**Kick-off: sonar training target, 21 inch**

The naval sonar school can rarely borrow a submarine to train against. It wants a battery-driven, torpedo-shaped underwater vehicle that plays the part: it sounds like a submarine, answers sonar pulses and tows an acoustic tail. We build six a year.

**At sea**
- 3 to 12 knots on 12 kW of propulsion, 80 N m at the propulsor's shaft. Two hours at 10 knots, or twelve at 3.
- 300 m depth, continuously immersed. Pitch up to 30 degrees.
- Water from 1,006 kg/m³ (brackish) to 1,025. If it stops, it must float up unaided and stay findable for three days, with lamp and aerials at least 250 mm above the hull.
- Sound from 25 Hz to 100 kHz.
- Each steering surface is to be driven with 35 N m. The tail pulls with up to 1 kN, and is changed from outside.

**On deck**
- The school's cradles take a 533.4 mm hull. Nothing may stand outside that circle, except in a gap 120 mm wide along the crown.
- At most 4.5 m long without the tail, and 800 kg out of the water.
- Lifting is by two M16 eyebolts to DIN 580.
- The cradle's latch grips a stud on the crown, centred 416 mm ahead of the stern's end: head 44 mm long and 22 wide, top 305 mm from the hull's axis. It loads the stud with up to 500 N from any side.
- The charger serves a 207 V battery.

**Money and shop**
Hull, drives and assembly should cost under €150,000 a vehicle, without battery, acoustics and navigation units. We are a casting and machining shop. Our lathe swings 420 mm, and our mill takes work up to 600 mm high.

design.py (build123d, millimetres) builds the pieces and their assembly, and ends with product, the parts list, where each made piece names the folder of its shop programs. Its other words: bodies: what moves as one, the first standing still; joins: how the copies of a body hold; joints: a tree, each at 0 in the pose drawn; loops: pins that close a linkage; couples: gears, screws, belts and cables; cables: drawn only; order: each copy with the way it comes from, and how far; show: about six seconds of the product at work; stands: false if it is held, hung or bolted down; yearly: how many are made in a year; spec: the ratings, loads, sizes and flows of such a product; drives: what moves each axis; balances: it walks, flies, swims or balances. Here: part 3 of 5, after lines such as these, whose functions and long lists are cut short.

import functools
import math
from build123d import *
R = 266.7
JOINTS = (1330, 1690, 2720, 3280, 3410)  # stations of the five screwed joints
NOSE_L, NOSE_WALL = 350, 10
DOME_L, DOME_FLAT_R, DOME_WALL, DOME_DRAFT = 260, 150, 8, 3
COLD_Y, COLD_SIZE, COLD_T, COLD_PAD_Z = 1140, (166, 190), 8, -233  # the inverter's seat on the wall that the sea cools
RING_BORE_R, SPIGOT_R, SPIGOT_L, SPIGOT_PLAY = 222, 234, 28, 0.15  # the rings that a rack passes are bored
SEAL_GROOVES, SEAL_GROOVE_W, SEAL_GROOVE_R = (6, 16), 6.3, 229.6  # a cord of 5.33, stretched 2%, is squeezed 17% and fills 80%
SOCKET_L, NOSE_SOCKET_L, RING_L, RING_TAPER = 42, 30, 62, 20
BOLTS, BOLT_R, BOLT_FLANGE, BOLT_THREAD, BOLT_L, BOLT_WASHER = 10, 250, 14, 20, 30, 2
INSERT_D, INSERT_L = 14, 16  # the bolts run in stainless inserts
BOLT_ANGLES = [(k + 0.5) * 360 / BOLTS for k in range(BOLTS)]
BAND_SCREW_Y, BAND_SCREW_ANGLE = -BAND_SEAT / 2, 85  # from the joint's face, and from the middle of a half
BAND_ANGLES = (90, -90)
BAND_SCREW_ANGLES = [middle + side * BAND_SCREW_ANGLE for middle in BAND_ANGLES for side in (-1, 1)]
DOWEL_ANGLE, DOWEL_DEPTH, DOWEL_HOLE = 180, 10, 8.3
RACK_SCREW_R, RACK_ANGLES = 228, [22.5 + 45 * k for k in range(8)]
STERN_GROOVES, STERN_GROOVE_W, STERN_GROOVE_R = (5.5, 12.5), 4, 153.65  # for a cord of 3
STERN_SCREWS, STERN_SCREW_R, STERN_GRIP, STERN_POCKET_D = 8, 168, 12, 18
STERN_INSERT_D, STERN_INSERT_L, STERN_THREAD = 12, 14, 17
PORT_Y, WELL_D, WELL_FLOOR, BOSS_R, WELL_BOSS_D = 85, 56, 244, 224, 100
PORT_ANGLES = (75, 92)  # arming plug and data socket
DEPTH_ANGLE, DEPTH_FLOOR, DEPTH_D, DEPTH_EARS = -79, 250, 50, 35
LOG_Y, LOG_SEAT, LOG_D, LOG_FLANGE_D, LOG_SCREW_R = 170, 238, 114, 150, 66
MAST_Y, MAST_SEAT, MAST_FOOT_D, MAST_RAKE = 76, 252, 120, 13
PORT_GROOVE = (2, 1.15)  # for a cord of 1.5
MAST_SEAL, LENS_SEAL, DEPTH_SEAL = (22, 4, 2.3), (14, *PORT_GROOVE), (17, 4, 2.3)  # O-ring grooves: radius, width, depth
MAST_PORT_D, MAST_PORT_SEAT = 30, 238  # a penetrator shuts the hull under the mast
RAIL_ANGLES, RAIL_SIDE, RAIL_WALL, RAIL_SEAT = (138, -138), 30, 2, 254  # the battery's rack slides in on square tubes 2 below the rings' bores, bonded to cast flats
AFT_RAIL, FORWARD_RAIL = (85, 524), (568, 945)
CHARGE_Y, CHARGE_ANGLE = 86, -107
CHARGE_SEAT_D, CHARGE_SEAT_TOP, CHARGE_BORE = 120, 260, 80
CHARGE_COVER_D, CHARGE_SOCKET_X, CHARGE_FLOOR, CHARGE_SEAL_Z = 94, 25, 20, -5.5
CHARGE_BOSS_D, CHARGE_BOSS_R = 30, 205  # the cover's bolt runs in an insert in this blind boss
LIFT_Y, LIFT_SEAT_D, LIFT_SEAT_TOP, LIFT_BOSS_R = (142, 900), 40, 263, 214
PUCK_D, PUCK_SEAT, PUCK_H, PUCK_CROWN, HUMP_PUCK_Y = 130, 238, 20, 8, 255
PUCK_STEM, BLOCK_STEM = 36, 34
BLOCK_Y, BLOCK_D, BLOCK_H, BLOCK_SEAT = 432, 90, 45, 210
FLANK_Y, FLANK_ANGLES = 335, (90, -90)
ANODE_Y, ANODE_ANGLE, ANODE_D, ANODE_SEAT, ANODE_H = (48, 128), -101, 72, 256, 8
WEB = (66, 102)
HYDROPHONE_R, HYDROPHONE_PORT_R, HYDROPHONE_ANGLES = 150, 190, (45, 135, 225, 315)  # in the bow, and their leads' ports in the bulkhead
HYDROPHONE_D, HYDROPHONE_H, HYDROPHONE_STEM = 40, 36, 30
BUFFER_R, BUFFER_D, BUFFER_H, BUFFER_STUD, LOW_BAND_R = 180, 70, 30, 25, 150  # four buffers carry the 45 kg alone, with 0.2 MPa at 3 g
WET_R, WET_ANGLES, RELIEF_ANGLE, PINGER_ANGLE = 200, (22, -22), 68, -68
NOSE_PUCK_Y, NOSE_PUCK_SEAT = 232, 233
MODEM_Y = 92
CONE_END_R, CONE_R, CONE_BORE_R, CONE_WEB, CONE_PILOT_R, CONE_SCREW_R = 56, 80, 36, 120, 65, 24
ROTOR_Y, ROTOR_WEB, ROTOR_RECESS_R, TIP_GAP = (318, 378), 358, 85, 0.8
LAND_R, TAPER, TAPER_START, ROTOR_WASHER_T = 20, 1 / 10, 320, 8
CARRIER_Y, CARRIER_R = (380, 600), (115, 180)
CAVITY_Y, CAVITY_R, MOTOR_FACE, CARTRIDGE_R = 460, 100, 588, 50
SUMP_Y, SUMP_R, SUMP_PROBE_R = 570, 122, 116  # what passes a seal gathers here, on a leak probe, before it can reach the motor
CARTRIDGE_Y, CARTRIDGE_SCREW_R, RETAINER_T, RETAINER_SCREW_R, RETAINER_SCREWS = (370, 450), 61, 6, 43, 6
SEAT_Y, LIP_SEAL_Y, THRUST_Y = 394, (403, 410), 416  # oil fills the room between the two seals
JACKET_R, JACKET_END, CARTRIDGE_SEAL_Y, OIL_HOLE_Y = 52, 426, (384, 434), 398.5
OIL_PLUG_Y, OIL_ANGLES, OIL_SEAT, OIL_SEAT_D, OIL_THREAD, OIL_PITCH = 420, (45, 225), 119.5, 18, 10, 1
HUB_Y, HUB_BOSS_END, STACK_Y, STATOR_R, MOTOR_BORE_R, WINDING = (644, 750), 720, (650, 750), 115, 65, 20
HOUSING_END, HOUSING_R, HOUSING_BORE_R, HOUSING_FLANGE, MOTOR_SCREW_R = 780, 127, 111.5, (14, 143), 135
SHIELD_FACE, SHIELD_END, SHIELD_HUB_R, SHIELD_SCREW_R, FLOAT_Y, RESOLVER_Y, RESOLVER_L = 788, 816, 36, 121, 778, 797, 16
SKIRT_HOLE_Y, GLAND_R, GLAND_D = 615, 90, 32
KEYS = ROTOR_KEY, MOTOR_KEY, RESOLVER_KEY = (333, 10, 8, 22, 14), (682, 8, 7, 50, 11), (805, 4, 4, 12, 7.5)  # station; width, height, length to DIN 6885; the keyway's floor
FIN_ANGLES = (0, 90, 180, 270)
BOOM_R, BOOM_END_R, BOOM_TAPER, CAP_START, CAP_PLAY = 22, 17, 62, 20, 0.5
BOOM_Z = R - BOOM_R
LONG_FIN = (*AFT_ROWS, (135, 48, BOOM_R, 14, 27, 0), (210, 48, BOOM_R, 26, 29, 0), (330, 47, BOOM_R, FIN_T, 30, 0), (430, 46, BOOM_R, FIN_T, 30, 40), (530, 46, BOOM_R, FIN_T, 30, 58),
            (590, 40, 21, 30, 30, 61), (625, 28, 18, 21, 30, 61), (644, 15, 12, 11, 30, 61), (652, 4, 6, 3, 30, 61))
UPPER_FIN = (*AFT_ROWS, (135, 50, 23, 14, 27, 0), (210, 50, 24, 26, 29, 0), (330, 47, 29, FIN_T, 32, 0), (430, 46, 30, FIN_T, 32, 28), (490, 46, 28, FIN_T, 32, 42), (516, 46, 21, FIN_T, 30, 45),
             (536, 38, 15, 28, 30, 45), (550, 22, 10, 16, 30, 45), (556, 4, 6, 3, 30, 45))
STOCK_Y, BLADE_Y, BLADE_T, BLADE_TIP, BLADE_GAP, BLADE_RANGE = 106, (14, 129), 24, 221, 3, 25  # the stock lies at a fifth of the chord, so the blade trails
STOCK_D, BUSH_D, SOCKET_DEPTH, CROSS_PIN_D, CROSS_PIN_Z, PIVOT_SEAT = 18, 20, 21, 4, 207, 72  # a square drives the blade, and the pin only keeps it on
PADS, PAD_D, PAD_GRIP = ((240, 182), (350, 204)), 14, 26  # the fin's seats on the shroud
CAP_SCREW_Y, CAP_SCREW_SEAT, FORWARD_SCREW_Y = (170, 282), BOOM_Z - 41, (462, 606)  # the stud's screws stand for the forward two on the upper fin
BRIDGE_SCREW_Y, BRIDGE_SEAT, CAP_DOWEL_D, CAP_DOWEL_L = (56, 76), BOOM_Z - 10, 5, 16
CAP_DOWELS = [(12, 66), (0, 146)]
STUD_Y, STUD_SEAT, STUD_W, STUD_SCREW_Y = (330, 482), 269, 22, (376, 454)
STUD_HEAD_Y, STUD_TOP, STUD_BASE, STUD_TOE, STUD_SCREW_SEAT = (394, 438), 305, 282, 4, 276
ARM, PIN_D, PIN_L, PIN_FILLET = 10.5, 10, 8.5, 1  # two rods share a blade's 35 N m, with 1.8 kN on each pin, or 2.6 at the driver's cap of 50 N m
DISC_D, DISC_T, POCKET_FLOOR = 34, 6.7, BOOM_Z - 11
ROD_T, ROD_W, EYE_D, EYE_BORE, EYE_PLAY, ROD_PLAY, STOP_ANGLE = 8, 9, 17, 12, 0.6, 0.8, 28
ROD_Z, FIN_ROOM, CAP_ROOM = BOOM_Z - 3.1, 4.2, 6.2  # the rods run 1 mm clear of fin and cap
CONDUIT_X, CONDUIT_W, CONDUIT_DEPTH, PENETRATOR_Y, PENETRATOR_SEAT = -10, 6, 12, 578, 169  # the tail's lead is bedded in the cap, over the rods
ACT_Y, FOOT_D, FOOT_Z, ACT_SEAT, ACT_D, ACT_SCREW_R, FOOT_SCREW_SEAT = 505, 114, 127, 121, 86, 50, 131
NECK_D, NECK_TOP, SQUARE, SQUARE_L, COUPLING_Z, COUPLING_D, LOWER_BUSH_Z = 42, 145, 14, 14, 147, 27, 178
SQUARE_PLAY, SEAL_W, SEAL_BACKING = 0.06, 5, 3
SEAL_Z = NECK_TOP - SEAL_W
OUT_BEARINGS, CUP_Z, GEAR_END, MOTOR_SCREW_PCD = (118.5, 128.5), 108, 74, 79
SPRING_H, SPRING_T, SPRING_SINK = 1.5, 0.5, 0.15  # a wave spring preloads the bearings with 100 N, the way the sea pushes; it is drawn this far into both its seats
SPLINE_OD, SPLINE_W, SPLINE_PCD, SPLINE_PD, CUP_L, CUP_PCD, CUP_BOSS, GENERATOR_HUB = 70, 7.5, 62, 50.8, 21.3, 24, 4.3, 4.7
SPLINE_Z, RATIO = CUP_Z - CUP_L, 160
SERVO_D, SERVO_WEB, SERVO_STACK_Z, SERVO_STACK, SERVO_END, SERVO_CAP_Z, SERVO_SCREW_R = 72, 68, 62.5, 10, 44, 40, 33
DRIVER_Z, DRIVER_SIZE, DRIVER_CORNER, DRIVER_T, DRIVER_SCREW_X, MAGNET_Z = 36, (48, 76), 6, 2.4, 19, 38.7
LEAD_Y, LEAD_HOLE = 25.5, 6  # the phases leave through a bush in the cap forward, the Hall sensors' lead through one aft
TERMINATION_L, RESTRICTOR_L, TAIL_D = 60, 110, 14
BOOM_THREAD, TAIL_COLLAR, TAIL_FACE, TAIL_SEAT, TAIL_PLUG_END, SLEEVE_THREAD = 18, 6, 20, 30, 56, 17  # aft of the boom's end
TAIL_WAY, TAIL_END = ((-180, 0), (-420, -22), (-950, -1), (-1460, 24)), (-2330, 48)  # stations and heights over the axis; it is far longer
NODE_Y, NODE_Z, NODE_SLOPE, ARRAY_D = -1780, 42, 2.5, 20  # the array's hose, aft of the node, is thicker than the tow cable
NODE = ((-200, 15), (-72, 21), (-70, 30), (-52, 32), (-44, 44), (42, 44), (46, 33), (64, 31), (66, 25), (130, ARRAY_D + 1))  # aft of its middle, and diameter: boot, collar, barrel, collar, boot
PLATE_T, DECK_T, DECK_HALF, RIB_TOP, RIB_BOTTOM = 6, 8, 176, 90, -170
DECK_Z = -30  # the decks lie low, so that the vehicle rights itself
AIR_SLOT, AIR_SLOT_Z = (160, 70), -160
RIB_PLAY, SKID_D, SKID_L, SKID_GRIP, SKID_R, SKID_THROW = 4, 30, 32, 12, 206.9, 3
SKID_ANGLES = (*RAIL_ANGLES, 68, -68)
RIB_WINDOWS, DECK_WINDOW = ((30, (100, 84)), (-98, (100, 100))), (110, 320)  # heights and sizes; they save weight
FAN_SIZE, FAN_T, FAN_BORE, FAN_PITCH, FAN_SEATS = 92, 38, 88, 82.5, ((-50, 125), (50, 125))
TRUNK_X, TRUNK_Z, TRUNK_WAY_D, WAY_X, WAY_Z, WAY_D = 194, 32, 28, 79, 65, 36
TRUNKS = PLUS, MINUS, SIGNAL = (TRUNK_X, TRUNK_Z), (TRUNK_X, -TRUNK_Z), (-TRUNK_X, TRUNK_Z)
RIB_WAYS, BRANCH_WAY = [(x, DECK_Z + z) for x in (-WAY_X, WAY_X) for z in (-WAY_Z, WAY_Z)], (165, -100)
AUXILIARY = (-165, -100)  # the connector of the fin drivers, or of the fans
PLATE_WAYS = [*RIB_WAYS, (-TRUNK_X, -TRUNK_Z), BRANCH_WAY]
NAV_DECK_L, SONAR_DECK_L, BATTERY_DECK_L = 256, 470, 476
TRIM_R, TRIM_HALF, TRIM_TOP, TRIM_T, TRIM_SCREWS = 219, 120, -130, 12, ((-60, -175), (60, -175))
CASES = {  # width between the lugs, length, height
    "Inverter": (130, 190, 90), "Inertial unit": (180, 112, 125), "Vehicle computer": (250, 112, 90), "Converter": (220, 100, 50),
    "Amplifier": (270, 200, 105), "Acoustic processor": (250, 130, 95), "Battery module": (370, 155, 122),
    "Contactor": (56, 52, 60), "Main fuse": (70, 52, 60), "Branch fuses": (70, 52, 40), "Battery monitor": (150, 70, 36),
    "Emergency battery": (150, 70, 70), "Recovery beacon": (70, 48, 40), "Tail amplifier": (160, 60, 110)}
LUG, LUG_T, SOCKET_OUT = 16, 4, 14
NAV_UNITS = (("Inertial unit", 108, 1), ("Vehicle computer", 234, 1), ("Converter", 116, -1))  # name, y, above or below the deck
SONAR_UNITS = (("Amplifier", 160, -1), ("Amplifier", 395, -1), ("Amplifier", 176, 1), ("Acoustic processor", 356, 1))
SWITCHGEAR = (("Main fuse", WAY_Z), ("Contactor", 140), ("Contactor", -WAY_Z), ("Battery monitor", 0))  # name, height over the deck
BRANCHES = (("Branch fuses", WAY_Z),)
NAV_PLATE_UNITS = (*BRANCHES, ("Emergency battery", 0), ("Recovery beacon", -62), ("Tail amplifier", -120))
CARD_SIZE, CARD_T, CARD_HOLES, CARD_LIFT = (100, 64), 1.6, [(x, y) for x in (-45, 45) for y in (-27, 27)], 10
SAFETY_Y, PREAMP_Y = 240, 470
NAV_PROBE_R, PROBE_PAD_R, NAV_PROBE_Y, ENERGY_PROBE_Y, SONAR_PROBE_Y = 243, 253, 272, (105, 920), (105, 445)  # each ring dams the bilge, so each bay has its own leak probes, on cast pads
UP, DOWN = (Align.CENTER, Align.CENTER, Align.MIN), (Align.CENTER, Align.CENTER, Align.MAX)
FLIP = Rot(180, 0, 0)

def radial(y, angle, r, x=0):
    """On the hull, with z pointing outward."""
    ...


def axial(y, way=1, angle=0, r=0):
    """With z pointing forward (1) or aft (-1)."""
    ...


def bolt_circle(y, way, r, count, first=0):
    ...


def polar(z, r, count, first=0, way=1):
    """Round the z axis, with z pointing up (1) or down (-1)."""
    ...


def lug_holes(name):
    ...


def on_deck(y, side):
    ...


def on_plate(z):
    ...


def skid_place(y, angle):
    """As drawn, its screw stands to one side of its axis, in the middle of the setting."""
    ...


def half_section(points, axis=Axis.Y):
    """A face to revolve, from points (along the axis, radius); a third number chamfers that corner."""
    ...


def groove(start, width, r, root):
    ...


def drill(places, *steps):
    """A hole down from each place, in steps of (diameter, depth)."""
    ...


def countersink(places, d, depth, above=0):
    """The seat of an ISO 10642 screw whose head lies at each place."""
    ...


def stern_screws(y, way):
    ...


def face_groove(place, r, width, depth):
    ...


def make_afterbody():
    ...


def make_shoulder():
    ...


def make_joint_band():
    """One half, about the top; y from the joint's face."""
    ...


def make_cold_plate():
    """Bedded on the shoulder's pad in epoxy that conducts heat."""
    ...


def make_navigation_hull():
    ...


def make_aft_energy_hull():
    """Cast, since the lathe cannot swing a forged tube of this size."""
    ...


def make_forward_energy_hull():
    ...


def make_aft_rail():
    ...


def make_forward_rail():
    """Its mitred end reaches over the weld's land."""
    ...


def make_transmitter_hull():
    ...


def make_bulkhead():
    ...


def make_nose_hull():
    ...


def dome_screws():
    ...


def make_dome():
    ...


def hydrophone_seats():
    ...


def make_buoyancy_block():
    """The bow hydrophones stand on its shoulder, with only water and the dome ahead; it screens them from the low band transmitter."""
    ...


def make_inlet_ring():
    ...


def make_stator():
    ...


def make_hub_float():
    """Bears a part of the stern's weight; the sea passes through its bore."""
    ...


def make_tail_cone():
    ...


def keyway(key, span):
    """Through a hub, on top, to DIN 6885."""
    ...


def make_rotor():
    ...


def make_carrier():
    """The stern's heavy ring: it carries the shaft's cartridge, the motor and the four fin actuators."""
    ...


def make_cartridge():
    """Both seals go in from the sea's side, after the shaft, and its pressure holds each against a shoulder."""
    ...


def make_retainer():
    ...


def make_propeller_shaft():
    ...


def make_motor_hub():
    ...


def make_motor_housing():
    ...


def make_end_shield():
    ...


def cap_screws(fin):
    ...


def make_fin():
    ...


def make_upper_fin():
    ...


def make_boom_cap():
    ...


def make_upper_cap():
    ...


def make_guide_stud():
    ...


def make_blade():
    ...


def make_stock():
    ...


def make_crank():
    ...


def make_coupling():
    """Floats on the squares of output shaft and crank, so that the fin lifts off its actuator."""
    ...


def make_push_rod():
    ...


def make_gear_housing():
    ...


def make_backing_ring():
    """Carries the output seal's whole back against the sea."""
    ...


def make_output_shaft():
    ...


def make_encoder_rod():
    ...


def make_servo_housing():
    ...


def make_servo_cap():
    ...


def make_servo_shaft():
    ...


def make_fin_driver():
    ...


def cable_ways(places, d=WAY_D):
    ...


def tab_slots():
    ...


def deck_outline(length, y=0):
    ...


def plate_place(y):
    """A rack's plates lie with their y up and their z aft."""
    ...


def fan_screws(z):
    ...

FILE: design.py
def rack_plate(battery):
    with BuildPart() as plate:
        with BuildSketch():
            Circle(SPIGOT_R - 0.5)
            with PolarLocations(RACK_SCREW_R + 5, len(RACK_ANGLES), RACK_ANGLES[0]):
                SlotCenterToCenter(10, 6.6, mode=Mode.SUBTRACT)
            cable_ways(PLATE_WAYS)
            tab_slots()
            if not battery:
                with Locations(*FAN_SEATS):
                    Circle(FAN_BORE / 2, mode=Mode.SUBTRACT)
                with Locations((0, AIR_SLOT_Z)):
                    SlotOverall(*AIR_SLOT, mode=Mode.SUBTRACT)
        extrude(amount=PLATE_T)
        drill([Pos(*p, PLATE_T) for p in (TRUNKS if battery else (*TRUNKS, AUXILIARY))], (20, PLATE_T))
        drill([Pos(0, DECK_Z + z, PLATE_T - LUG_T) * p for name, z in (SWITCHGEAR if battery else NAV_PLATE_UNITS) for p in lug_holes(name)], (6, PLATE_T))
        if battery:
            drill([Pos(*p, PLATE_T) for p in TRIM_SCREWS], (10, PLATE_T))
        else:
            drill([Pos(*seat) * p for seat in FAN_SEATS for p in fan_screws(PLATE_T)], (4, PLATE_T))
    return plate.part


def make_rack_plate():
    return rack_plate(False)


def make_battery_plate():
    return rack_plate(True)


def make_rack_rib():
    with BuildPart() as rib:
        with BuildSketch():
            Circle(RING_BORE_R - RIB_PLAY)
            with Locations((0, (RIB_TOP + RIB_BOTTOM) / 2)):
                Rectangle(2 * R, RIB_TOP - RIB_BOTTOM, mode=Mode.INTERSECT)
            cable_ways(RIB_WAYS)
            cable_ways(TRUNKS, TRUNK_WAY_D)
            tab_slots()
            for z, size in RIB_WINDOWS:
                with Locations((0, z)):
                    RectangleRounded(*size, 15, mode=Mode.SUBTRACT)
            with PolarLocations(CHARGE_BOSS_R - 5, 1, 90 - CHARGE_ANGLE):  # it passes the charge port's boss
                RectangleRounded(40, CHARGE_BOSS_D + 10, 5, align=(Align.MIN, Align.CENTER), mode=Mode.SUBTRACT)
        extrude(amount=PLATE_T)
        drill([plate_place(0).inverse() * skid_place(0, angle) * Pos(SKID_THROW, 0) for angle in SKID_ANGLES], (9, PLATE_T))
    return rib.part


def deck(length, units, card_y):
    with BuildPart() as plate:
        with BuildSketch(Plane.XY.offset(-DECK_T / 2)):
            deck_outline(length, SOCKET_L + length / 2)
        extrude(amount=DECK_T)
        drill([on_deck(y, side) * p * Pos(0, 0, -LUG_T) for name, y, side in units for p in lug_holes(name)], (6, DECK_T))
        drill([Pos(x, card_y + y, DECK_T / 2) for x, y in CARD_HOLES], (3, DECK_T))
    return plate.part


def make_navigation_deck():
    return deck(NAV_DECK_L, NAV_UNITS, SAFETY_Y)


def make_amplifier_deck():
    return deck(SONAR_DECK_L, SONAR_UNITS, PREAMP_Y)


def battery_places(side):
    return [Pos(x, 0, 0) * on_deck(0, side) * Rot(0, 0, 90) for x in (-WAY_X, WAY_X)]


def make_battery_deck():
    with BuildPart() as plate:
        with BuildSketch(Plane.XY.offset(-DECK_T / 2)):
            deck_outline(BATTERY_DECK_L)
            with Locations((-WAY_X, 0), (WAY_X, 0)):
                RectangleRounded(*DECK_WINDOW, 20, mode=Mode.SUBTRACT)
            with Locations(*[(-WAY_X, y * BATTERY_DECK_L / 2) for y in (-1, 1)]):  # for the link from the upper to the lower modules
                RectangleRounded(30, 56, 8, mode=Mode.SUBTRACT)
        extrude(amount=DECK_T)
        drill([place * p * Pos(0, 0, -LUG_T) for place in battery_places(1) for p in lug_holes("Battery module")], (6.6, DECK_T))
    return plate.part


def make_trim_plate():
    with BuildPart() as plate:
        with BuildSketch() as outline:
            Circle(TRIM_R)
            with Locations((0, TRIM_TOP)):
                Rectangle(2 * TRIM_HALF, R, align=(Align.CENTER, Align.MAX), mode=Mode.INTERSECT)
            fillet(outline.vertices(), 6)
        extrude(amount=TRIM_T)
        drill([Pos(*p, TRIM_T) for p in TRIM_SCREWS], (11, TRIM_T))
    return plate.part


def card():
    with BuildPart() as board:
        with BuildSketch():
            RectangleRounded(*CARD_SIZE, 3)
        extrude(amount=CARD_T)
        drill([Pos(x, y, CARD_T) for x, y in CARD_HOLES], (3.2, CARD_T))
    return board.part


def make_safety_board():
    return card()


def make_preamplifier():
    return card()


# Standard parts and bought units, to their catalogue sizes

def turned(*points):
    """A plain round part about z, from points (z, radius)."""
    with BuildPart() as part:
        revolve(half_section(list(points), Axis.Z), Axis.Z)
    return part.part


def sleeve(bore, outside, start, end, edge=0.3):
    return turned((start, bore / 2), (start, outside / 2, edge), (end, outside / 2, edge), (end, bore / 2))


def hexagon(across, start, end, mode=Mode.ADD):
    extrude(Pos(0, 0, start) * Face(Wire.make_polygon([Vector(across / math.sqrt(3), 0).rotate(Axis.Z, 60 * k) for k in range(6)])), end - start, dir=(0, 0, 1), mode=mode)


@functools.cache
def make_cap_screw(d, length):
    head, key = {3: (5.5, 2.5), 4: (7, 3), 5: (8.5, 4), 6: (10, 5), 8: (13, 6), 10: (16, 8)}[d]
    with BuildPart() as screw:
        add(turned((-length, 0), (-length, d / 2, d / 10), (0, d / 2), (0, head / 2), (d, head / 2, d / 12), (d, 0)))
        hexagon(key, 0.45 * d, d, Mode.SUBTRACT)
    return screw.part


@functools.cache
def make_countersunk_screw(d, length):
    with BuildPart() as screw:
        add(turned((-length, 0), (-length, d / 2, d / 10), (-0.62 * d, d / 2), (0, 1.12 * d), (0, 0)))
        hexagon({4: 2.5, 5: 3, 6: 4, 8: 5}[d], -0.44 * d, 0, Mode.SUBTRACT)
    return screw.part


def make_hexagon_bolt(length=BOLT_L, washer=0):
    with BuildPart() as bolt:
        hexagon(16, washer, washer + 6.4)
        add(turned((0, 0), (0, 10), (washer + 5.2, 10), (washer + 6.4, 8), (washer + 6.4, 0)), mode=Mode.INTERSECT)
        add(turned((washer - length, 0), (washer - length, 5, 0.6), (washer, 5), (washer, 0)))
        if washer:
            Cylinder(10, washer, align=UP)
    return bolt.part


def make_nut(d, across, height, collar=0):
    with BuildPart() as nut:
        hexagon(across, 0, height)
        if collar:
            Cylinder(0.47 * across, height + collar, align=UP)
        Hole(d / 2)
    return nut.part


def make_set_screw(d, length):
    with BuildPart() as screw:
        add(turned((-length, 0), (-length, d / 2, 0.12 * d), (0, d / 2), (0, 0)))
        hexagon(d / 2, -0.38 * length, 0, Mode.SUBTRACT)
    return screw.part


def make_insert(d, outside, length):
    return sleeve(d, outside, -length, -0.3, 0.5)


def make_dowel(d, length):
    return turned((0, 0), (0, d / 2, d / 10), (length, d / 2, d / 10), (length, 0))


def make_o_ring(bore, cord):
    with BuildPart() as ring:
        Torus((bore + cord) / 2, cord / 2)
    return ring.part


def make_bearing(bore, outside, width):
    """The inner and the outer ring."""
    between = bore + 0.32 * (outside - bore)
    return turned((0, bore / 2, 0.3), (0, between / 2), (width, between / 2), (width, bore / 2, 0.3)), sleeve(between + 0.1, outside, 0, width)


def make_angular_bearing(bore, outside, width):
    """The inner and the outer ring."""
    low, high, step = (bore + 0.32 * (outside - bore)) / 2, (bore + 0.48 * (outside - bore)) / 2, width / 2
    return (turned((0, bore / 2, 0.3), (0, high), (step, high), (step, low), (width, low), (width, bore / 2, 0.3)),
            turned((0, high + 0.05), (0, outside / 2, 0.3), (width, outside / 2, 0.3), (width, low + 0.05), (step + 0.02, low + 0.05), (step + 0.02, high + 0.05)))


def make_bush(bore, outside, length, flange):
    """It is sold 0.07 over its seat's size, and has its running play once pressed in."""
    r = outside / 2 + 0.035
    return turned((1, bore / 2 + 0.02, 0.3), (1, flange / 2), (0, flange / 2), (0, r), (1 - length, r, 0.5), (1 - length, bore / 2 + 0.02))


def make_lip_seal(bore, outside, width):
    """As moulded: its lip is 0.8 tight on the shaft, and its rim 0.1 in the bore."""
    r, h = bore / 2, (outside - bore) / 2
    return turned((0, r + 0.22 * h), (0, r + h + 0.1, 0.5), (width, r + h + 0.1, 0.3), (width, r + 0.72 * h), (0.3 * width, r + 0.72 * h), (0.3 * width, r + 0.36 * h), (0.95 * width, r + 0.33 * h), (0.72 * width, r - 0.8))


def make_grommet(hole, lip):
    r = hole / 2
    return turned((-2, r - 4, 1), (-2, r + lip, 0.8), *groove(0, PLATE_T, r + lip, r), (PLATE_T + 2, r + lip, 0.8), (PLATE_T + 2, r - 4, 1))


def make_lead_bush():
    return turned((-5, 2, 0.2), (-5, LEAD_HOLE / 2, 0.3), (0, LEAD_HOLE / 2), (0, 4), (1, 4), (1, 2, 0.4))


def make_wave_spring():
    """One turn of flat wire in three waves, with a gap."""
    rise = (SPRING_H - SPRING_T) / 2 + SPRING_SINK
    rims = [Edge.make_spline([Vector(r, 0, rise * (1 - math.sin(math.radians(3 * a))) - SPRING_SINK).rotate(Axis.Z, a) for a in range(5, 360, 5)]) for r in (13.5, 15.8)]
    with BuildPart() as spring:
        add(Solid.extrude(Face.make_surface_from_curves(*rims), (0, 0, SPRING_T)))
    return spring.part


def make_circlip(root, wide, thick):
    with BuildPart() as ring:
        with BuildSketch():
            with Locations((0, 0.2 * wide)):
                Circle(root / 2 + 0.8 * wide)
            with Locations((0, -root / 2 - 0.6 * wide)):
                RectangleRounded(4.4 * wide, 2 * wide, 0.3 * wide)
            Circle(root / 2, mode=Mode.SUBTRACT)
            Rectangle(1.4 * wide, root, align=(Align.CENTER, Align.MAX), mode=Mode.SUBTRACT)
            with Locations(*[(x * 1.45 * wide, -root / 2 - 0.7 * wide) for x in (-1, 1)]):
                Circle(0.38 * wide, mode=Mode.SUBTRACT)
        extrude(amount=thick)
    return ring.part


def make_key(key):
    with BuildPart() as part:
        with BuildSketch():
            SlotOverall(key[3], key[1], rotation=90)
        extrude(amount=key[2])
    return part.part


def make_resolver_rotor():
    with BuildPart() as rotor:
        revolve(half_section([(0, 10), (0, 16.2, 0.3), (RESOLVER_L, 16.2, 0.3), (RESOLVER_L, 10)]), Axis.Y)
        keyway(RESOLVER_KEY, (0, RESOLVER_L))
    return rotor.part

def make_lock_nut():
    with BuildPart() as nut:
        add(turned((0, 17.5), (0, 22), (2, 26), (8, 26, 0.4), (8, 17.5)))
        with PolarLocations(26, 4):
            Box(4, 5, 20, mode=Mode.SUBTRACT)
    return nut.part


def make_screw_plug(d=16):
    head, length, key = {10: (14, 8, 5), 16: (21, 12, 8)}[d]
    with BuildPart() as plug:
        add(turned((-length, 0), (-length, d / 2, d / 16), (0, d / 2), (0, head / 2), (3, head / 2, 0.5), (3, 0)))
        hexagon(key, 3.5 - key, 3, Mode.SUBTRACT)
    return plug.part


def make_standoff():
    with BuildPart() as standoff:
        hexagon(5.5, 0, CARD_LIFT)
        Cylinder(1.5, 6, align=DOWN)
        drill([Pos(0, 0, CARD_LIFT)], (3, 7))
    return standoff.part


def make_circular_spline():
    with BuildPart() as ring:
        add(sleeve(1.002 * SPLINE_PD, SPLINE_OD, 0, SPLINE_W, 0.7))
        drill(polar(SPLINE_W, SPLINE_PCD / 2, 12), (3.5, SPLINE_W))
    return ring.part


def make_flexspline():
    r, low = 25.2, -CUP_L
    with BuildPart() as cup:
        add(turned((low, 8), (low, 16), (low + 0.3, 16), (low + 0.3, r - 0.3, 2.2), (-0.6, r - 0.3), (0, r), (SPLINE_W, r), (SPLINE_W, r - 0.9), (low + 0.9, r - 0.9, 1.9), (low + 0.9, 16), (low + CUP_BOSS, 16), (low + CUP_BOSS, 8)))
        drill(polar(low + CUP_BOSS, CUP_PCD / 2, 8), (4.5, CUP_BOSS))
    return cup.part


GENERATOR_SCREWS = [Rot(0, 0, a) * Pos(10, 0, SPLINE_W + GENERATOR_HUB / 2) * Rot(0, 90, 0) for a in (0, -90)]


def make_wave_generator():
    with BuildPart() as plug:
        face, top = SPLINE_W - 0.3, SPLINE_W + GENERATOR_HUB
        add(turned((0, 4.5), (0, 24.15), (face, 24.15), (face, 22.3), (face / 2, 22.3), (face / 2, 19.4), (face, 19.4), (face, 10.45), (top, 10.45), (top, 4.5)))
        with Locations(*polar(face / 2, 20.85, 23)):
            Sphere(1.8)
        drill([p * Pos(0, 0, 1) for p in GENERATOR_SCREWS], (3, 8))
    return plug.part


def motor_stator(outside, bore, stack, winding, rim, slots):
    """A frameless motor's lamination stack with its potted end windings."""
    r, low, high = outside / 2, bore / 2 + rim * 0.7, outside / 2 - rim
    with BuildPart() as stator:
        add(turned((0, bore / 2), (0, low), (-winding, low, winding / 4), (-winding, high, winding / 4), (0, high), (0, r), (stack, r), (stack, high), (stack + winding, high, winding / 4), (stack + winding, low, winding / 4), (stack, low), (stack, bore / 2)))
        with Locations(*polar(0, bore / 2, slots)):
            Box(rim, rim * 0.7, stack, align=UP, mode=Mode.SUBTRACT)
    return stator.part


def motor_rotor(outside, bore, start, end, poles):
    with BuildPart() as rotor:
        add(sleeve(bore, outside, start, end))
        with Locations(*polar(start, outside / 2, poles)):
            Box((outside - bore) / 2, outside / 80, end - start, align=UP, mode=Mode.SUBTRACT)
    return rotor.part


def port_unit(head_d, head_h, stem_d, stem_l):
    """A potted unit that screws into a spot-faced port, with an O-ring's groove under the head and two holes for a pin spanner."""
    with BuildPart() as unit:
        add(turned((-stem_l, 0), (-stem_l, stem_d / 2, 1), (0, stem_d / 2), (0, head_d / 2), (head_h, head_d / 2, min(head_d / 12, 2)), (head_h, 0)))
        drill([Pos(0, 0, -stem_l) * FLIP], (stem_d * 0.6, 3))
        face_groove(FLIP, stem_d / 2 + 2, *PORT_GROOVE)
        drill(polar(head_h, head_d * 0.33, 2), (min(head_d / 9, 5), 4))
    return unit.part


def make_high_band_transducer():
    with BuildPart() as puck:
        add(port_unit(PUCK_D, PUCK_H, 24, PUCK_STEM))
        with BuildSketch(Plane.XZ):
            with BuildLine():
                TangentArc((0, PUCK_H + PUCK_CROWN), (PUCK_D / 2 - 2, PUCK_H), tangent=(1, 0))
                Polyline((PUCK_D / 2 - 2, PUCK_H), (0, PUCK_H), (0, PUCK_H + PUCK_CROWN))
            make_face()
        revolve(axis=Axis.Z)
        drill(polar(PUCK_H + PUCK_CROWN, PUCK_D * 0.33, 2), (5, PUCK_CROWN))
    return puck.part


def make_depth_sensor():
    with BuildPart() as sensor:
        with BuildSketch():
            SlotCenterToCenter(2 * DEPTH_EARS, 18, rotation=90)
        extrude(amount=6)
        add(turned((-26, 0), (-26, 9.9, 1), (0, 9.9), (0, DEPTH_D / 2), (6, DEPTH_D / 2), (6, 18), (12, 18, 2), (12, 0)))
        drill([Pos(0, y, 6) for y in (-DEPTH_EARS, DEPTH_EARS)], (6.6, 6))
        face_groove(FLIP, *DEPTH_SEAL)
    return sensor.part


def make_doppler_log():
    with BuildPart() as log:
        r = LOG_D / 2 - 0.04
        add(turned((-144, 0), (-144, 9), (-130, 9), (-130, r, 3), *groove(-10, 4, r, 54.6), (0, r), (0, LOG_FLANGE_D / 2), (7, LOG_FLANGE_D / 2, 1), (7, 56), (16, 48), (16, 0)))
        drill(polar(7, LOG_SCREW_R, 6), (5.5, 7))
        drill(polar(16, 26, 4, 45), (34, 1))
    return log.part


def make_anode():
    with BuildPart() as anode:
        add(turned((0, 0), (0, ANODE_D / 2), (ANODE_H, ANODE_D / 2, 2), (ANODE_H, 0)))
        countersink([Pos(0, 0, ANODE_H)], 8, ANODE_H)
    return anode.part


def make_low_band_transmitter():
    with BuildPart() as unit:
        with BuildSketch():
            for angle in (0, 90):
                SlotCenterToCenter(2 * BUFFER_R, BUFFER_D, rotation=angle)
        extrude(amount=10)
        add(turned((0, 0), (0, LOW_BAND_R), (30, LOW_BAND_R, 3), (30, 142), *[p for z in (95, 160, 225) for p in groove(z, 6, 142, 138)], (290, 142), (290, LOW_BAND_R, 3), (315, LOW_BAND_R, 6), (315, 0)))
        drill(polar(10, BUFFER_R, 4), (11, 10))
    return unit.part


def make_buffer_plate():
    return turned((-BUFFER_STUD, 0), (-BUFFER_STUD, 5, 1), (0, 5), (0, BUFFER_D / 2), (2, BUFFER_D / 2), (2, 0))


def make_trunk_connector():
    with BuildPart() as connector:
        hexagon(27, 0, 5)
        add(turned((-18, 0), (-18, 10, 1), (5, 10), (5, 12), (22, 12, 1), (22, 7), (30, 6), (30, 0)))
    return connector.part


def make_gland():
    with BuildPart() as gland:
        hexagon(36, 0, 7)
        add(turned((-8, 0), (-8, GLAND_D / 2, 1), (0, GLAND_D / 2), (0, 0)))
        add(turned((7, 0), (7, 18), (24, 18), (31, 13), (31, 0)))
        Hole(9.75)
    return gland.part


def make_leak_probe():
    with BuildPart() as probe:
        Box(9, 22, 4, align=UP)
        with Locations((0, -6, 4), (0, 6, 4)):
            Cylinder(1.5, 8, align=UP)
    return probe.part


def make_fan():
    with BuildPart() as fan:
        with BuildSketch():
            RectangleRounded(FAN_SIZE, FAN_SIZE, 4)
            Circle(FAN_BORE / 2, mode=Mode.SUBTRACT)
        extrude(amount=FAN_T)
        Cylinder(20, FAN_T - 2, align=UP)
        with Locations(*polar(0, 32, 4, 45)):
            Box(28, 3, 3, align=UP)
        with Locations(*[p * Rot(40, 0, 0) for p in polar(FAN_T / 2, 28, 5)]):
            Box(25, 24, 1.5)
        drill(fan_screws(FAN_T), (4.5, FAN_T))
    return fan.part


def make_bow_hydrophone():
    return turned((-HYDROPHONE_STEM, 0), (-HYDROPHONE_STEM, 8, 1), (0, 8), (0, HYDROPHONE_D / 2), (HYDROPHONE_H, HYDROPHONE_D / 2, 8), (HYDROPHONE_H, 0))


def make_penetrator(head_d, stem_d, stub_d):
    with BuildPart() as connector:
        add(port_unit(head_d, 12, stem_d, stem_d))
        add(turned((12, 0), (12, stub_d / 2), (22, stub_d / 2, 0.5), (22, 0)))
    return connector.part


def make_subsea_plug(d, stub_d):
    """As it sits on its penetrator."""
    return turned((12, stub_d / 2), (12, d / 2), (30, d / 2), (42, 3), (42, 0), (22, 0), (22, stub_d / 2))


def make_tail_socket():
    with BuildPart() as connector:
        add(turned((14, 0), (14, 8, 1), (0, 8), (0, BOOM_END_R, 0.5), (-TAIL_COLLAR, BOOM_END_R, 0.5), (-TAIL_COLLAR, 12), (-TAIL_FACE, 12, 1), (-TAIL_FACE, 0)))
        with Locations(*polar(0, 15 + 5, 2)):
            Box(10, 30, TAIL_COLLAR, align=DOWN, mode=Mode.SUBTRACT)
    return connector.part


def make_tail_plug():
    return turned((-TAIL_FACE, 0), (-TAIL_FACE, 11, 0.5), (-TAIL_PLUG_END, 11, 0.5), (-TAIL_PLUG_END, TAIL_D / 2), (-TAIL_SEAT, TAIL_D / 2), (-TAIL_SEAT, 0))


@functools.cache
def make_case(name):
    """An electronic unit: a case on a lugged base, a power socket on one side and a signal socket on the other."""
    width, length, height = CASES[name]
    with BuildPart() as unit:
        Box(width + 2 * LUG, length, LUG_T, align=UP)
        with BuildSketch():
            RectangleRounded(width, length - 1, 12 if name == "Battery module" else 4)
        extrude(amount=height)
        if name == "Battery module":
            fillet(unit.edges().group_by(Axis.Z)[-1], 10)
        if length >= 100:
            with Locations((0, 0, height)):
                with GridLocations(12, 1, int(width / 12) - 2, 1):
                    Box(7 if name != "Battery module" else 1, length - 24, 10 if name != "Battery module" else 2, align=DOWN, mode=Mode.SUBTRACT)
        with Locations(Pos(0, 0, height / 2) * Rot(0, 90, 0)):
            Cylinder(min(length / 6, 11), width + 2 * SOCKET_OUT)
        drill(lug_holes(name), (6.6, LUG_T))
    return unit.part


def make_towed_tail():
    """A jacketed tow cable, the projector's barrel between two collars and boots, and the hydrophones' hose."""
    node = Pos(0, NODE_Y, NODE_Z) * Rot(90 - NODE_SLOPE, 0, 0)
    front, aft = [(node * Pos(0, 0, z)).position for z in (NODE[0][0], NODE[-1][0])]
    along = (aft - front).normalized()
    with BuildPart() as tail:
        add(node * turned((NODE[0][0], 0), *[(z, d / 2) for z, d in NODE], (NODE[-1][0], 0)))
        with BuildLine() as cable:
            Line((0, -TAIL_SEAT, 0), (0, *TAIL_WAY[0]))
            Spline(*[(0, *p) for p in TAIL_WAY], front, tangents=((0, -1, 0), along))
            Line(front, front + 10 * along)
        with BuildSketch(Plane.XZ.offset(TAIL_SEAT)):
            Circle(TAIL_D / 2)
        sweep(path=cable.line)
        with BuildLine() as hose:
            Line(aft - 10 * along, aft)
            TangentArc(aft, (0, *TAIL_END), tangent=along)
        with BuildSketch(Plane(aft - 10 * along, z_dir=along)):
            Circle(ARRAY_D / 2)
        sweep(path=hose.line)
    return tail.part


# Places of the copies

AXIS = Pos(0, 0, R)
MODULES = NAV, ENERGY, SONAR, BULKHEAD, NOSE = [AXIS * Pos(0, y, 0) for y in JOINTS]
RACKS = NAV_RACK, ENERGY_RACK, SONAR_RACK = [module * Pos(0, 0, DECK_Z) for module in MODULES[:3]]
INVERTER = AXIS * Pos(0, COLD_Y, COLD_PAD_Z + COLD_T)
PROBES = [AXIS * Pos(0, 0, COLD_PAD_Z - 6) * axial(COLD_Y - COLD_SIZE[1] / 2 - 5, -1) * Rot(0, 0, 90),
          *[module * Pos(0, y, -r) for module, r, stations in ((NAV, NAV_PROBE_R, [NAV_PROBE_Y]), (ENERGY, PROBE_PAD_R, ENERGY_PROBE_Y), (SONAR, PROBE_PAD_R, SONAR_PROBE_Y)) for y in stations],
          AXIS * axial(SUMP_Y, 1, 180, SUMP_PROBE_R) * Rot(0, 0, 90)]
FINS = [AXIS * Rot(0, a, 0) for a in FIN_ANGLES]
ACTUATORS = [fin * Pos(0, ACT_Y, 0) for fin in FINS]
STOCKS = [fin * Pos(0, STOCK_Y, 0) for fin in FINS]
REDUCERS = [a * Pos(0, 0, SPLINE_Z) * FLIP for a in ACTUATORS]
DRIVERS = [a * Pos(0, 0, DRIVER_Z) * Rot(0, 180, 0) for a in ACTUATORS]
RODS = [stock * Pos(x, 0, ROD_Z) for stock in STOCKS for x in (ARM, -ARM)]
SERVOS = [a * Pos(0, 0, SERVO_STACK_Z) * FLIP for a in ACTUATORS]
BOOM_ENDS = [fin * Pos(0, 0, BOOM_Z) * axial(0, -1) for fin in FINS]
TAIL = FINS[1] * Pos(0, 0, BOOM_Z) * axial(0)
MAST = NAV * radial(MAST_Y, 0, MAST_SEAT)
MAST_PORT = NAV * radial(MAST_Y, 0, MAST_PORT_SEAT)
LOG = NAV * radial(LOG_Y, 180, LOG_SEAT)
DEPTH = NAV * radial(PORT_Y, DEPTH_ANGLE, DEPTH_FLOOR)
CHARGE = ENERGY * radial(CHARGE_Y, CHARGE_ANGLE, CHARGE_SEAT_TOP)
PENETRATOR = AXIS * radial(PENETRATOR_Y, FIN_ANGLES[1], PENETRATOR_SEAT)
BLOCK = SONAR * radial(BLOCK_Y, 0, BLOCK_SEAT)
DOME = NOSE * plate_place(NOSE_L + DOME_L)
FOAM = DOME * Pos(0, 0, DOME_WALL)
LOW_BAND = BULKHEAD * axial(WEB[1] + BUFFER_H)
RELIEF = BULKHEAD * axial(WEB[1], 1, RELIEF_ANGLE, WET_R)
CHARGE_SOCKET = CHARGE * Pos(CHARGE_SOCKET_X, 0, -CHARGE_FLOOR)
OIL_SEATS = [AXIS * radial(OIL_PLUG_Y, a, OIL_SEAT) for a in OIL_ANGLES]
PORTS = [NAV * radial(PORT_Y, a, WELL_FLOOR) for a in PORT_ANGLES]
LIFTS = [ENERGY * radial(y, 0, LIFT_SEAT_TOP) for y in LIFT_Y]
PUCKS = [SONAR * radial(HUMP_PUCK_Y, 0, PUCK_SEAT), NOSE * radial(NOSE_PUCK_Y, 0, NOSE_PUCK_SEAT)]
FLANKS = [SONAR * radial(FLANK_Y, a, WELL_FLOOR) for a in FLANK_ANGLES]
ANODES = [SONAR * radial(y, ANODE_ANGLE, ANODE_SEAT) for y in ANODE_Y]
MODEM = NOSE * radial(MODEM_Y, 0, WELL_FLOOR)
HYDROPHONES = [FOAM * seat for seat in hydrophone_seats()]
HYDROPHONE_PORTS = [BULKHEAD * axial(WEB[1], 1, a, HYDROPHONE_PORT_R) for a in HYDROPHONE_ANGLES]
WET_PLUGS = [BULKHEAD * axial(WEB[1], 1, a, WET_R) for a in WET_ANGLES]
BUFFERS = [BULKHEAD * p for p in bolt_circle(WEB[1], 1, BUFFER_R, 4)]
BAY_Y = [SOCKET_L + BATTERY_DECK_L / 2 + k * (BATTERY_DECK_L + PLATE_T) for k in range(2)]
BAYS = [ENERGY_RACK * Pos(0, y, 0) for y in BAY_Y]
RIB_STATIONS = [(NAV, SOCKET_L + NAV_DECK_L + PLATE_T), *[(ENERGY, y + BATTERY_DECK_L / 2 + PLATE_T) for y in BAY_Y], (SONAR, SOCKET_L + SONAR_DECK_L + PLATE_T)]
RIBS = [module * plate_place(y) for module, y in RIB_STATIONS]
RIB_SKIDS = (SKID_ANGLES, RAIL_ANGLES, SKID_ANGLES, SKID_ANGLES)  # the battery's middle rib only rests on the frame
PLATES = [module * plate_place(SOCKET_L) for module in MODULES[:3]]
FANS = [PLATES[2] * Pos(*seat, PLATE_T) for seat in FAN_SEATS]
AFT_RAILS, FORWARD_RAILS = ([ENERGY * axial(y, 1, a, RAIL_SEAT - RAIL_SIDE / 2) for a in RAIL_ANGLES] for y, _ in (AFT_RAIL, FORWARD_RAIL))
SKID_SEATS = [module * skid_place(y, a) for (module, y), angles in zip(RIB_STATIONS, RIB_SKIDS) for a in angles]
TRIM_SEATS = PLATES[1] * Pos(0, 0, PLATE_T), BULKHEAD * plate_place(WEB[0])
CARDS = [NAV_RACK * on_deck(SAFETY_Y, -1), SONAR_RACK * on_deck(PREAMP_Y, 1)]
BATTERY_BOLTS = [bay * place * hole for bay in BAYS for place in battery_places(1) for hole in lug_holes("Battery module")]
BATTERIES = [bay * place for bay in BAYS for side in (1, -1) for place in battery_places(side)]
RACK_UNITS = [[*[(name, rack * on_deck(y, side)) for name, y, side in decked], *[(name, rack * on_plate(z)) for name, z in plated]]
              for rack, decked, plated in zip(RACKS, (NAV_UNITS, (), SONAR_UNITS), (NAV_PLATE_UNITS, SWITCHGEAR, BRANCHES))]
UNITS = [unit for rack in RACK_UNITS for unit in rack]


def units(name):
    return [place for unit, place in UNITS if unit == name]


def at_each(frames, *places):
    return [frame * place for frame in frames for place in places]


def lifted(*heights):
    return [Pos(0, 0, z) for z in heights]


def times(places, shape):
    return [place * shape for place in places]


if __name__ == "__main__":
    thrust_inner, thrust_outer = make_bearing(35, 72, 17)
    float_inner, float_outer = make_bearing(25, 52, 15)
    output_inner, output_outer = make_angular_bearing(20, 32, 7)
    servo_inner, servo_outer = make_bearing(10, 19, 5)
    in_groove = Pos(0, 0, PORT_GROOVE[1] / 2)
    thrust_places = [AXIS * axial(THRUST_Y + y) for y in (0, 17)]
    output_places = at_each(ACTUATORS, Pos(0, 0, OUT_BEARINGS[0]), Pos(0, 0, OUT_BEARINGS[1] + 7) * FLIP)
    cap_screw_places = [place * Pos(0, y, CAP_SCREW_SEAT) * FLIP for place, fin in zip(FINS, (UPPER_FIN, *[LONG_FIN] * 3)) for y in cap_screws(fin)]
    assembly = Compound(children=[
        AXIS * make_carrier(),  # Carrier
        AXIS * make_afterbody(),  # Afterbody
        *times(at_each([AXIS], *stern_screws(CARRIER_Y[1] - STERN_GRIP, -1)), make_cap_screw(8, 25)),  # Stern screw
        *times(at_each([AXIS], *stern_screws(CARRIER_Y[1], -1)), make_insert(8, STERN_INSERT_D, STERN_INSERT_L)),  # Stern insert
        AXIS * axial(CARRIER_Y[1] - DOWEL_DEPTH, 1, DOWEL_ANGLE, STERN_SCREW_R) * make_dowel(8, 20),  # Stern dowel
        *times([AXIS * axial(CARRIER_Y[1] + y + STERN_GROOVE_W / 2) for y in STERN_GROOVES], make_o_ring(2 * STERN_GROOVE_R, 3)),  # Stern O-ring
        AXIS * make_shoulder(),  # Shoulder
        NAV * make_navigation_hull(),  # Navigation hull
        ENERGY * make_aft_energy_hull(),  # Aft energy hull
        ENERGY * make_forward_energy_hull(),  # Forward energy hull
        *times(AFT_RAILS, make_aft_rail()),  # Aft rail
        *times(FORWARD_RAILS, make_forward_rail()),  # Forward rail
        SONAR * make_transmitter_hull(),  # Transmitter hull
        BULKHEAD * make_bulkhead(),  # Bulkhead
        NOSE * make_nose_hull(),  # Nose hull
        DOME * make_dome(),  # Dome
        *times(at_each([DOME], *dome_screws()), make_countersunk_screw(6, 20)),  # Dome screw
        FOAM * make_buoyancy_block(),  # Buoyancy block
        *times(at_each(MODULES, *[axial(-BOLT_FLANGE, -1, a, BOLT_R) for a in BOLT_ANGLES]), make_hexagon_bolt(washer=BOLT_WASHER)),  # Joint bolt
        *times(at_each(MODULES, *[axial(0, -1, a, BOLT_R) for a in BOLT_ANGLES]), make_insert(10, INSERT_D, INSERT_L)),  # Joint insert
        *times(at_each(MODULES, axial(-DOWEL_DEPTH, 1, DOWEL_ANGLE, BOLT_R)), make_dowel(8, 20)),  # Joint dowel
        *times(at_each(MODULES, *[Rot(0, a, 0) for a in BAND_ANGLES]), make_joint_band()),  # Joint band
        *times(at_each(MODULES, *[radial(BAND_SCREW_Y, a, R) for a in BAND_SCREW_ANGLES]), make_countersunk_screw(5, 12)),  # Band screw
        *times(at_each(MODULES[:4], *[axial(y + SEAL_GROOVE_W / 2) for y in SEAL_GROOVES]), make_o_ring(2 * SEAL_GROOVE_R, 5.33)),  # Joint O-ring

        AXIS * make_cartridge(),  # Cartridge
        AXIS * axial(CARTRIDGE_SEAL_Y[0] + 2) * make_o_ring(99, 3),  # Jacket O-ring
        AXIS * axial(CARTRIDGE_SEAL_Y[1] + 2) * make_o_ring(95, 3),  # Cartridge O-ring
        *times(OIL_SEATS, sleeve(10.7, 16, 0, 1.5)),  # Oil plug seal
        *times(at_each(OIL_SEATS, *lifted(1.5)), make_screw_plug(10)),  # Oil plug
        *times(at_each([AXIS], *bolt_circle(CARTRIDGE_Y[0], -1, CARTRIDGE_SCREW_R, 6)), make_cap_screw(6, 20)),  # Cartridge screw
        AXIS * axial(SEAT_Y, -1) * sleeve(42, 58.08, 0, 10),  # Face seal seat
        AXIS * axial(ROTOR_WEB) * sleeve(39.92, 56, 0, SEAT_Y - 10 - ROTOR_WEB),  # Face seal head
        AXIS * axial(LIP_SEAL_Y[1], -1) * make_lip_seal(40, 52, 7),  # Lip seal
        *times(thrust_places, thrust_inner),  # Thrust bearing inner ring
        *times(thrust_places, thrust_outer),  # Thrust bearing outer ring
        AXIS * axial(CARTRIDGE_Y[1]) * make_retainer(),  # Retainer
        *times(at_each([AXIS], *bolt_circle(CARTRIDGE_Y[1] + RETAINER_T, 1, RETAINER_SCREW_R, RETAINER_SCREWS)), make_cap_screw(5, 16)),  # Retainer screw
        AXIS * make_propeller_shaft(),  # Propeller shaft
        AXIS * axial(CARTRIDGE_Y[1]) * make_lock_nut(),  # Bearing nut
        AXIS * radial(MOTOR_KEY[0], 0, MOTOR_KEY[-1]) * make_key(MOTOR_KEY),  # Motor key
        AXIS * make_motor_hub(),  # Motor hub
        AXIS * axial(HUB_BOSS_END) * make_circlip(28.6, 3.5, 1.5),  # Hub circlip
        AXIS * axial(STACK_Y[0]) * motor_rotor(163, 2 * MOTOR_BORE_R, 0, STACK_Y[1] - STACK_Y[0], 16),  # Main motor rotor
        AXIS * axial(STACK_Y[0]) * motor_stator(2 * STATOR_R, 166, STACK_Y[1] - STACK_Y[0], WINDING, 5, 18),  # Main motor stator
        AXIS * make_motor_housing(),  # Motor housing
        *times(at_each([AXIS], *bolt_circle(MOTOR_FACE + HOUSING_FLANGE[0], 1, MOTOR_SCREW_R, 8, 22.5)), make_cap_screw(8, 25)),  # Motor screw
        AXIS * axial(FLOAT_Y) * float_inner,  # Floating bearing inner ring
        AXIS * axial(FLOAT_Y) * float_outer,  # Floating bearing outer ring
        AXIS * make_end_shield(),  # End shield
        *times(at_each([AXIS], *bolt_circle(SHIELD_FACE, 1, SHIELD_SCREW_R, 6)), make_cap_screw(6, 20)),  # Shield screw
        AXIS * axial(SHIELD_FACE, 1, 180, GLAND_R) * make_gland(),  # Motor gland
        AXIS * axial(RESOLVER_Y) * sleeve(33, 52, 0, RESOLVER_L),  # Resolver stator
        AXIS * radial(RESOLVER_KEY[0], 0, RESOLVER_KEY[-1]) * make_key(RESOLVER_KEY),  # Resolver key
        AXIS * Pos(0, RESOLVER_Y, 0) * make_resolver_rotor(),  # Resolver rotor
        AXIS * axial(RESOLVER_Y + RESOLVER_L) * sleeve(8.4, 24, 0, 2),  # Resolver washer
        AXIS * axial(RESOLVER_Y + RESOLVER_L + 2) * make_cap_screw(8, 16),  # Resolver screw
        INVERTER * make_cold_plate(),  # Cold plate
        INVERTER * make_case("Inverter"),  # Inverter
        *times(at_each([INVERTER], *lug_holes("Inverter")), make_cap_screw(6, 10)),  # Inverter screw
        *times(PROBES, make_leak_probe()),  # Leak probe
        AXIS * radial(ROTOR_KEY[0], 0, ROTOR_KEY[-1]) * make_key(ROTOR_KEY),  # Rotor key
        AXIS * make_rotor(),  # Rotor
        AXIS * axial(ROTOR_Y[0], -1) * sleeve(25, 60, 0, ROTOR_WASHER_T),  # Rotor washer
        AXIS * axial(ROTOR_Y[0] - ROTOR_WASHER_T, -1) * make_nut(24, 36, 21.5, 7.2),  # Rotor nut
        AXIS * make_inlet_ring(),  # Inlet ring
        AXIS * make_stator(),  # Vane ring
        AXIS * make_hub_float(),  # Hub float
        AXIS * make_tail_cone(),  # Tail cone
        *times(at_each([AXIS], *bolt_circle(CONE_WEB, -1, CONE_SCREW_R, 4, 45)), make_cap_screw(6, 30)),  # Cone screw

        *times(ACTUATORS, make_gear_housing()),  # Gear housing
        *times(at_each(ACTUATORS, *lifted(ACT_SEAT - 8)), make_o_ring(81, 3)),  # Actuator O-ring
        *times(at_each(ACTUATORS, *polar(FOOT_Z, ACT_SCREW_R, 2)), make_countersunk_screw(4, 16)),  # Actuator screw
        *times(output_places, output_inner),  # Output bearing inner ring
        *times(output_places, output_outer),  # Output bearing outer ring
        *times(at_each(ACTUATORS, *lifted(OUT_BEARINGS[0] + 7)), make_wave_spring()),  # Preload spring
        *times(ACTUATORS, make_output_shaft()),  # Output shaft
        *times(at_each(ACTUATORS, *lifted(OUT_BEARINGS[1] + 7)), make_circlip(19, 2.6, 1.2)),  # Output circlip
        *times(at_each(ACTUATORS, *lifted(SEAL_Z - SEAL_BACKING)), make_backing_ring()),  # Backing ring
        *times(at_each(ACTUATORS, *lifted(SEAL_Z)), make_lip_seal(20, 35, SEAL_W)),  # Output seal
        *times(REDUCERS, make_flexspline()),  # Flexspline
        *times(REDUCERS, make_circular_spline()),  # Circular spline
        *times(REDUCERS, make_wave_generator()),  # Wave generator
        *times(at_each(REDUCERS, *GENERATOR_SCREWS), make_set_screw(3, 6)),  # Generator screw
        *times(at_each(REDUCERS, *polar(CUP_BOSS - CUP_L, CUP_PCD / 2, 8)), make_cap_screw(4, 10)),  # Cup screw
        *times(at_each(REDUCERS, *polar(SPLINE_W, SPLINE_PCD / 2, 12)), make_cap_screw(3, 16)),  # Spline screw
        *times(ACTUATORS, make_servo_housing()),  # Servo housing
        *times(at_each(ACTUATORS, *polar(GEAR_END - 5, MOTOR_SCREW_PCD / 2, 4, way=-1)), make_cap_screw(3, 12)),  # Servo screw
        *times(SERVOS, motor_stator(60, 43, SERVO_STACK, 4.5, 1.8, 18)),  # Servo stator
        *times(SERVOS, motor_rotor(41.8, 33, -2, SERVO_STACK + 2, 20)),  # Servo rotor
        *times(ACTUATORS, make_servo_shaft()),  # Servo shaft
        *times(at_each(ACTUATORS, *lifted(SERVO_WEB, SERVO_END)), servo_inner),  # Servo bearing inner ring
        *times(at_each(ACTUATORS, *lifted(SERVO_WEB, SERVO_END)), servo_outer),  # Servo bearing outer ring
        *times(ACTUATORS, make_servo_cap()),  # Servo cap
        *times(at_each(ACTUATORS, *polar(SERVO_END + 1, LEAD_Y, 2, 90)), make_lead_bush()),  # Lead bush
        *times(at_each(ACTUATORS, *polar(SERVO_CAP_Z, SERVO_SCREW_R, 4, 45, way=-1)), make_cap_screw(3, 10)),  # Servo cap screw
        *times(ACTUATORS, make_encoder_rod()),  # Encoder rod

        *times(at_each(ACTUATORS, *lifted(MAGNET_Z)), turned((0, 0), (0, 2, 0.15), (2, 2, 0.15), (2, 0))),  # Encoder magnet
        *times(DRIVERS, make_fin_driver()),  # Fin driver
        *times(at_each(ACTUATORS, *polar(DRIVER_Z - DRIVER_T, DRIVER_SCREW_X, 2, way=-1)), make_cap_screw(3, 10)),  # Driver screw

        FINS[0] * make_upper_fin(),  # Upper fin
        *times(FINS[1:], make_fin()),  # Fin
        FINS[0] * make_upper_cap(),  # Upper cap
        *times(FINS[1:], make_boom_cap()),  # Boom cap
        FINS[0] * make_guide_stud(),  # Guide stud
        *times(at_each(ACTUATORS, *polar(FOOT_SCREW_SEAT, ACT_SCREW_R, 4, 45)), make_cap_screw(5, 20)),  # Foot screw
        *times(at_each(FINS, *[Pos(0, y, z + PAD_GRIP) for y, z in PADS]), make_cap_screw(6, 35)),  # Shroud screw
        *times(cap_screw_places, make_cap_screw(5, 50)),  # Boom screw
        *times(at_each(FINS, *[Pos(0, y, BRIDGE_SEAT) * FLIP for y in BRIDGE_SCREW_Y]), make_cap_screw(6, 20)),  # Bridge screw
        *times(at_each(FINS, *[Pos(*p, BOOM_Z - CAP_DOWEL_L / 2) for p in CAP_DOWELS]), make_dowel(CAP_DOWEL_D, CAP_DOWEL_L)),  # Cap dowel
        *times(at_each(FINS[:1], *[Pos(0, y, STUD_SCREW_SEAT) for y in STUD_SCREW_Y]), make_cap_screw(4, 40)),  # Stud screw
        *times(at_each(ACTUATORS, Pos(0, 0, LOWER_BUSH_Z) * FLIP, *lifted(POCKET_FLOOR)), make_bush(STOCK_D, BUSH_D, 17, 26)),  # Crank bush
        *times(at_each(STOCKS, *lifted(POCKET_FLOOR)), make_bush(STOCK_D, BUSH_D, 10, 26)),  # Stock bush
        *times(at_each(STOCKS, *lifted(PIVOT_SEAT)), make_bush(8, 10, 10, 15)),  # Pivot bush
        *times(at_each(ACTUATORS, *lifted(COUPLING_Z)), make_coupling()),  # Coupling
        *times(ACTUATORS, make_crank()),  # Crank
        *times(RODS, make_push_rod()),  # Push rod
        *times(at_each(RODS, Pos(0, 0, ROD_T), Pos(0, ACT_Y - STOCK_Y, ROD_T)), make_bush(PIN_D, EYE_BORE, 8, 15)),  # Eye bush
        *times(STOCKS, make_stock()),  # Stock
        *times(FINS, make_blade()),  # Blade
        *times(at_each(STOCKS, *lifted(PIVOT_SEAT - 8)), make_dowel(8, 28)),  # Pivot pin
        *times(at_each(STOCKS, Pos(0, 0, CROSS_PIN_Z) * Rot(0, 90, 0)), sleeve(2.4, CROSS_PIN_D, -10, 10)),  # Cross pin
        *times([BOOM_ENDS[k] for k in (0, 2, 3)], make_screw_plug()),  # Boom plug
        PENETRATOR * make_penetrator(20, 12, 8),  # Tail penetrator
        PENETRATOR * make_subsea_plug(14, 8),  # Boom lead plug
        PENETRATOR * in_groove * make_o_ring(14.5, 1.5),  # Penetrator O-ring
        TAIL * make_tail_socket(),  # Tail socket
        TAIL * make_tail_plug(),  # Tail plug
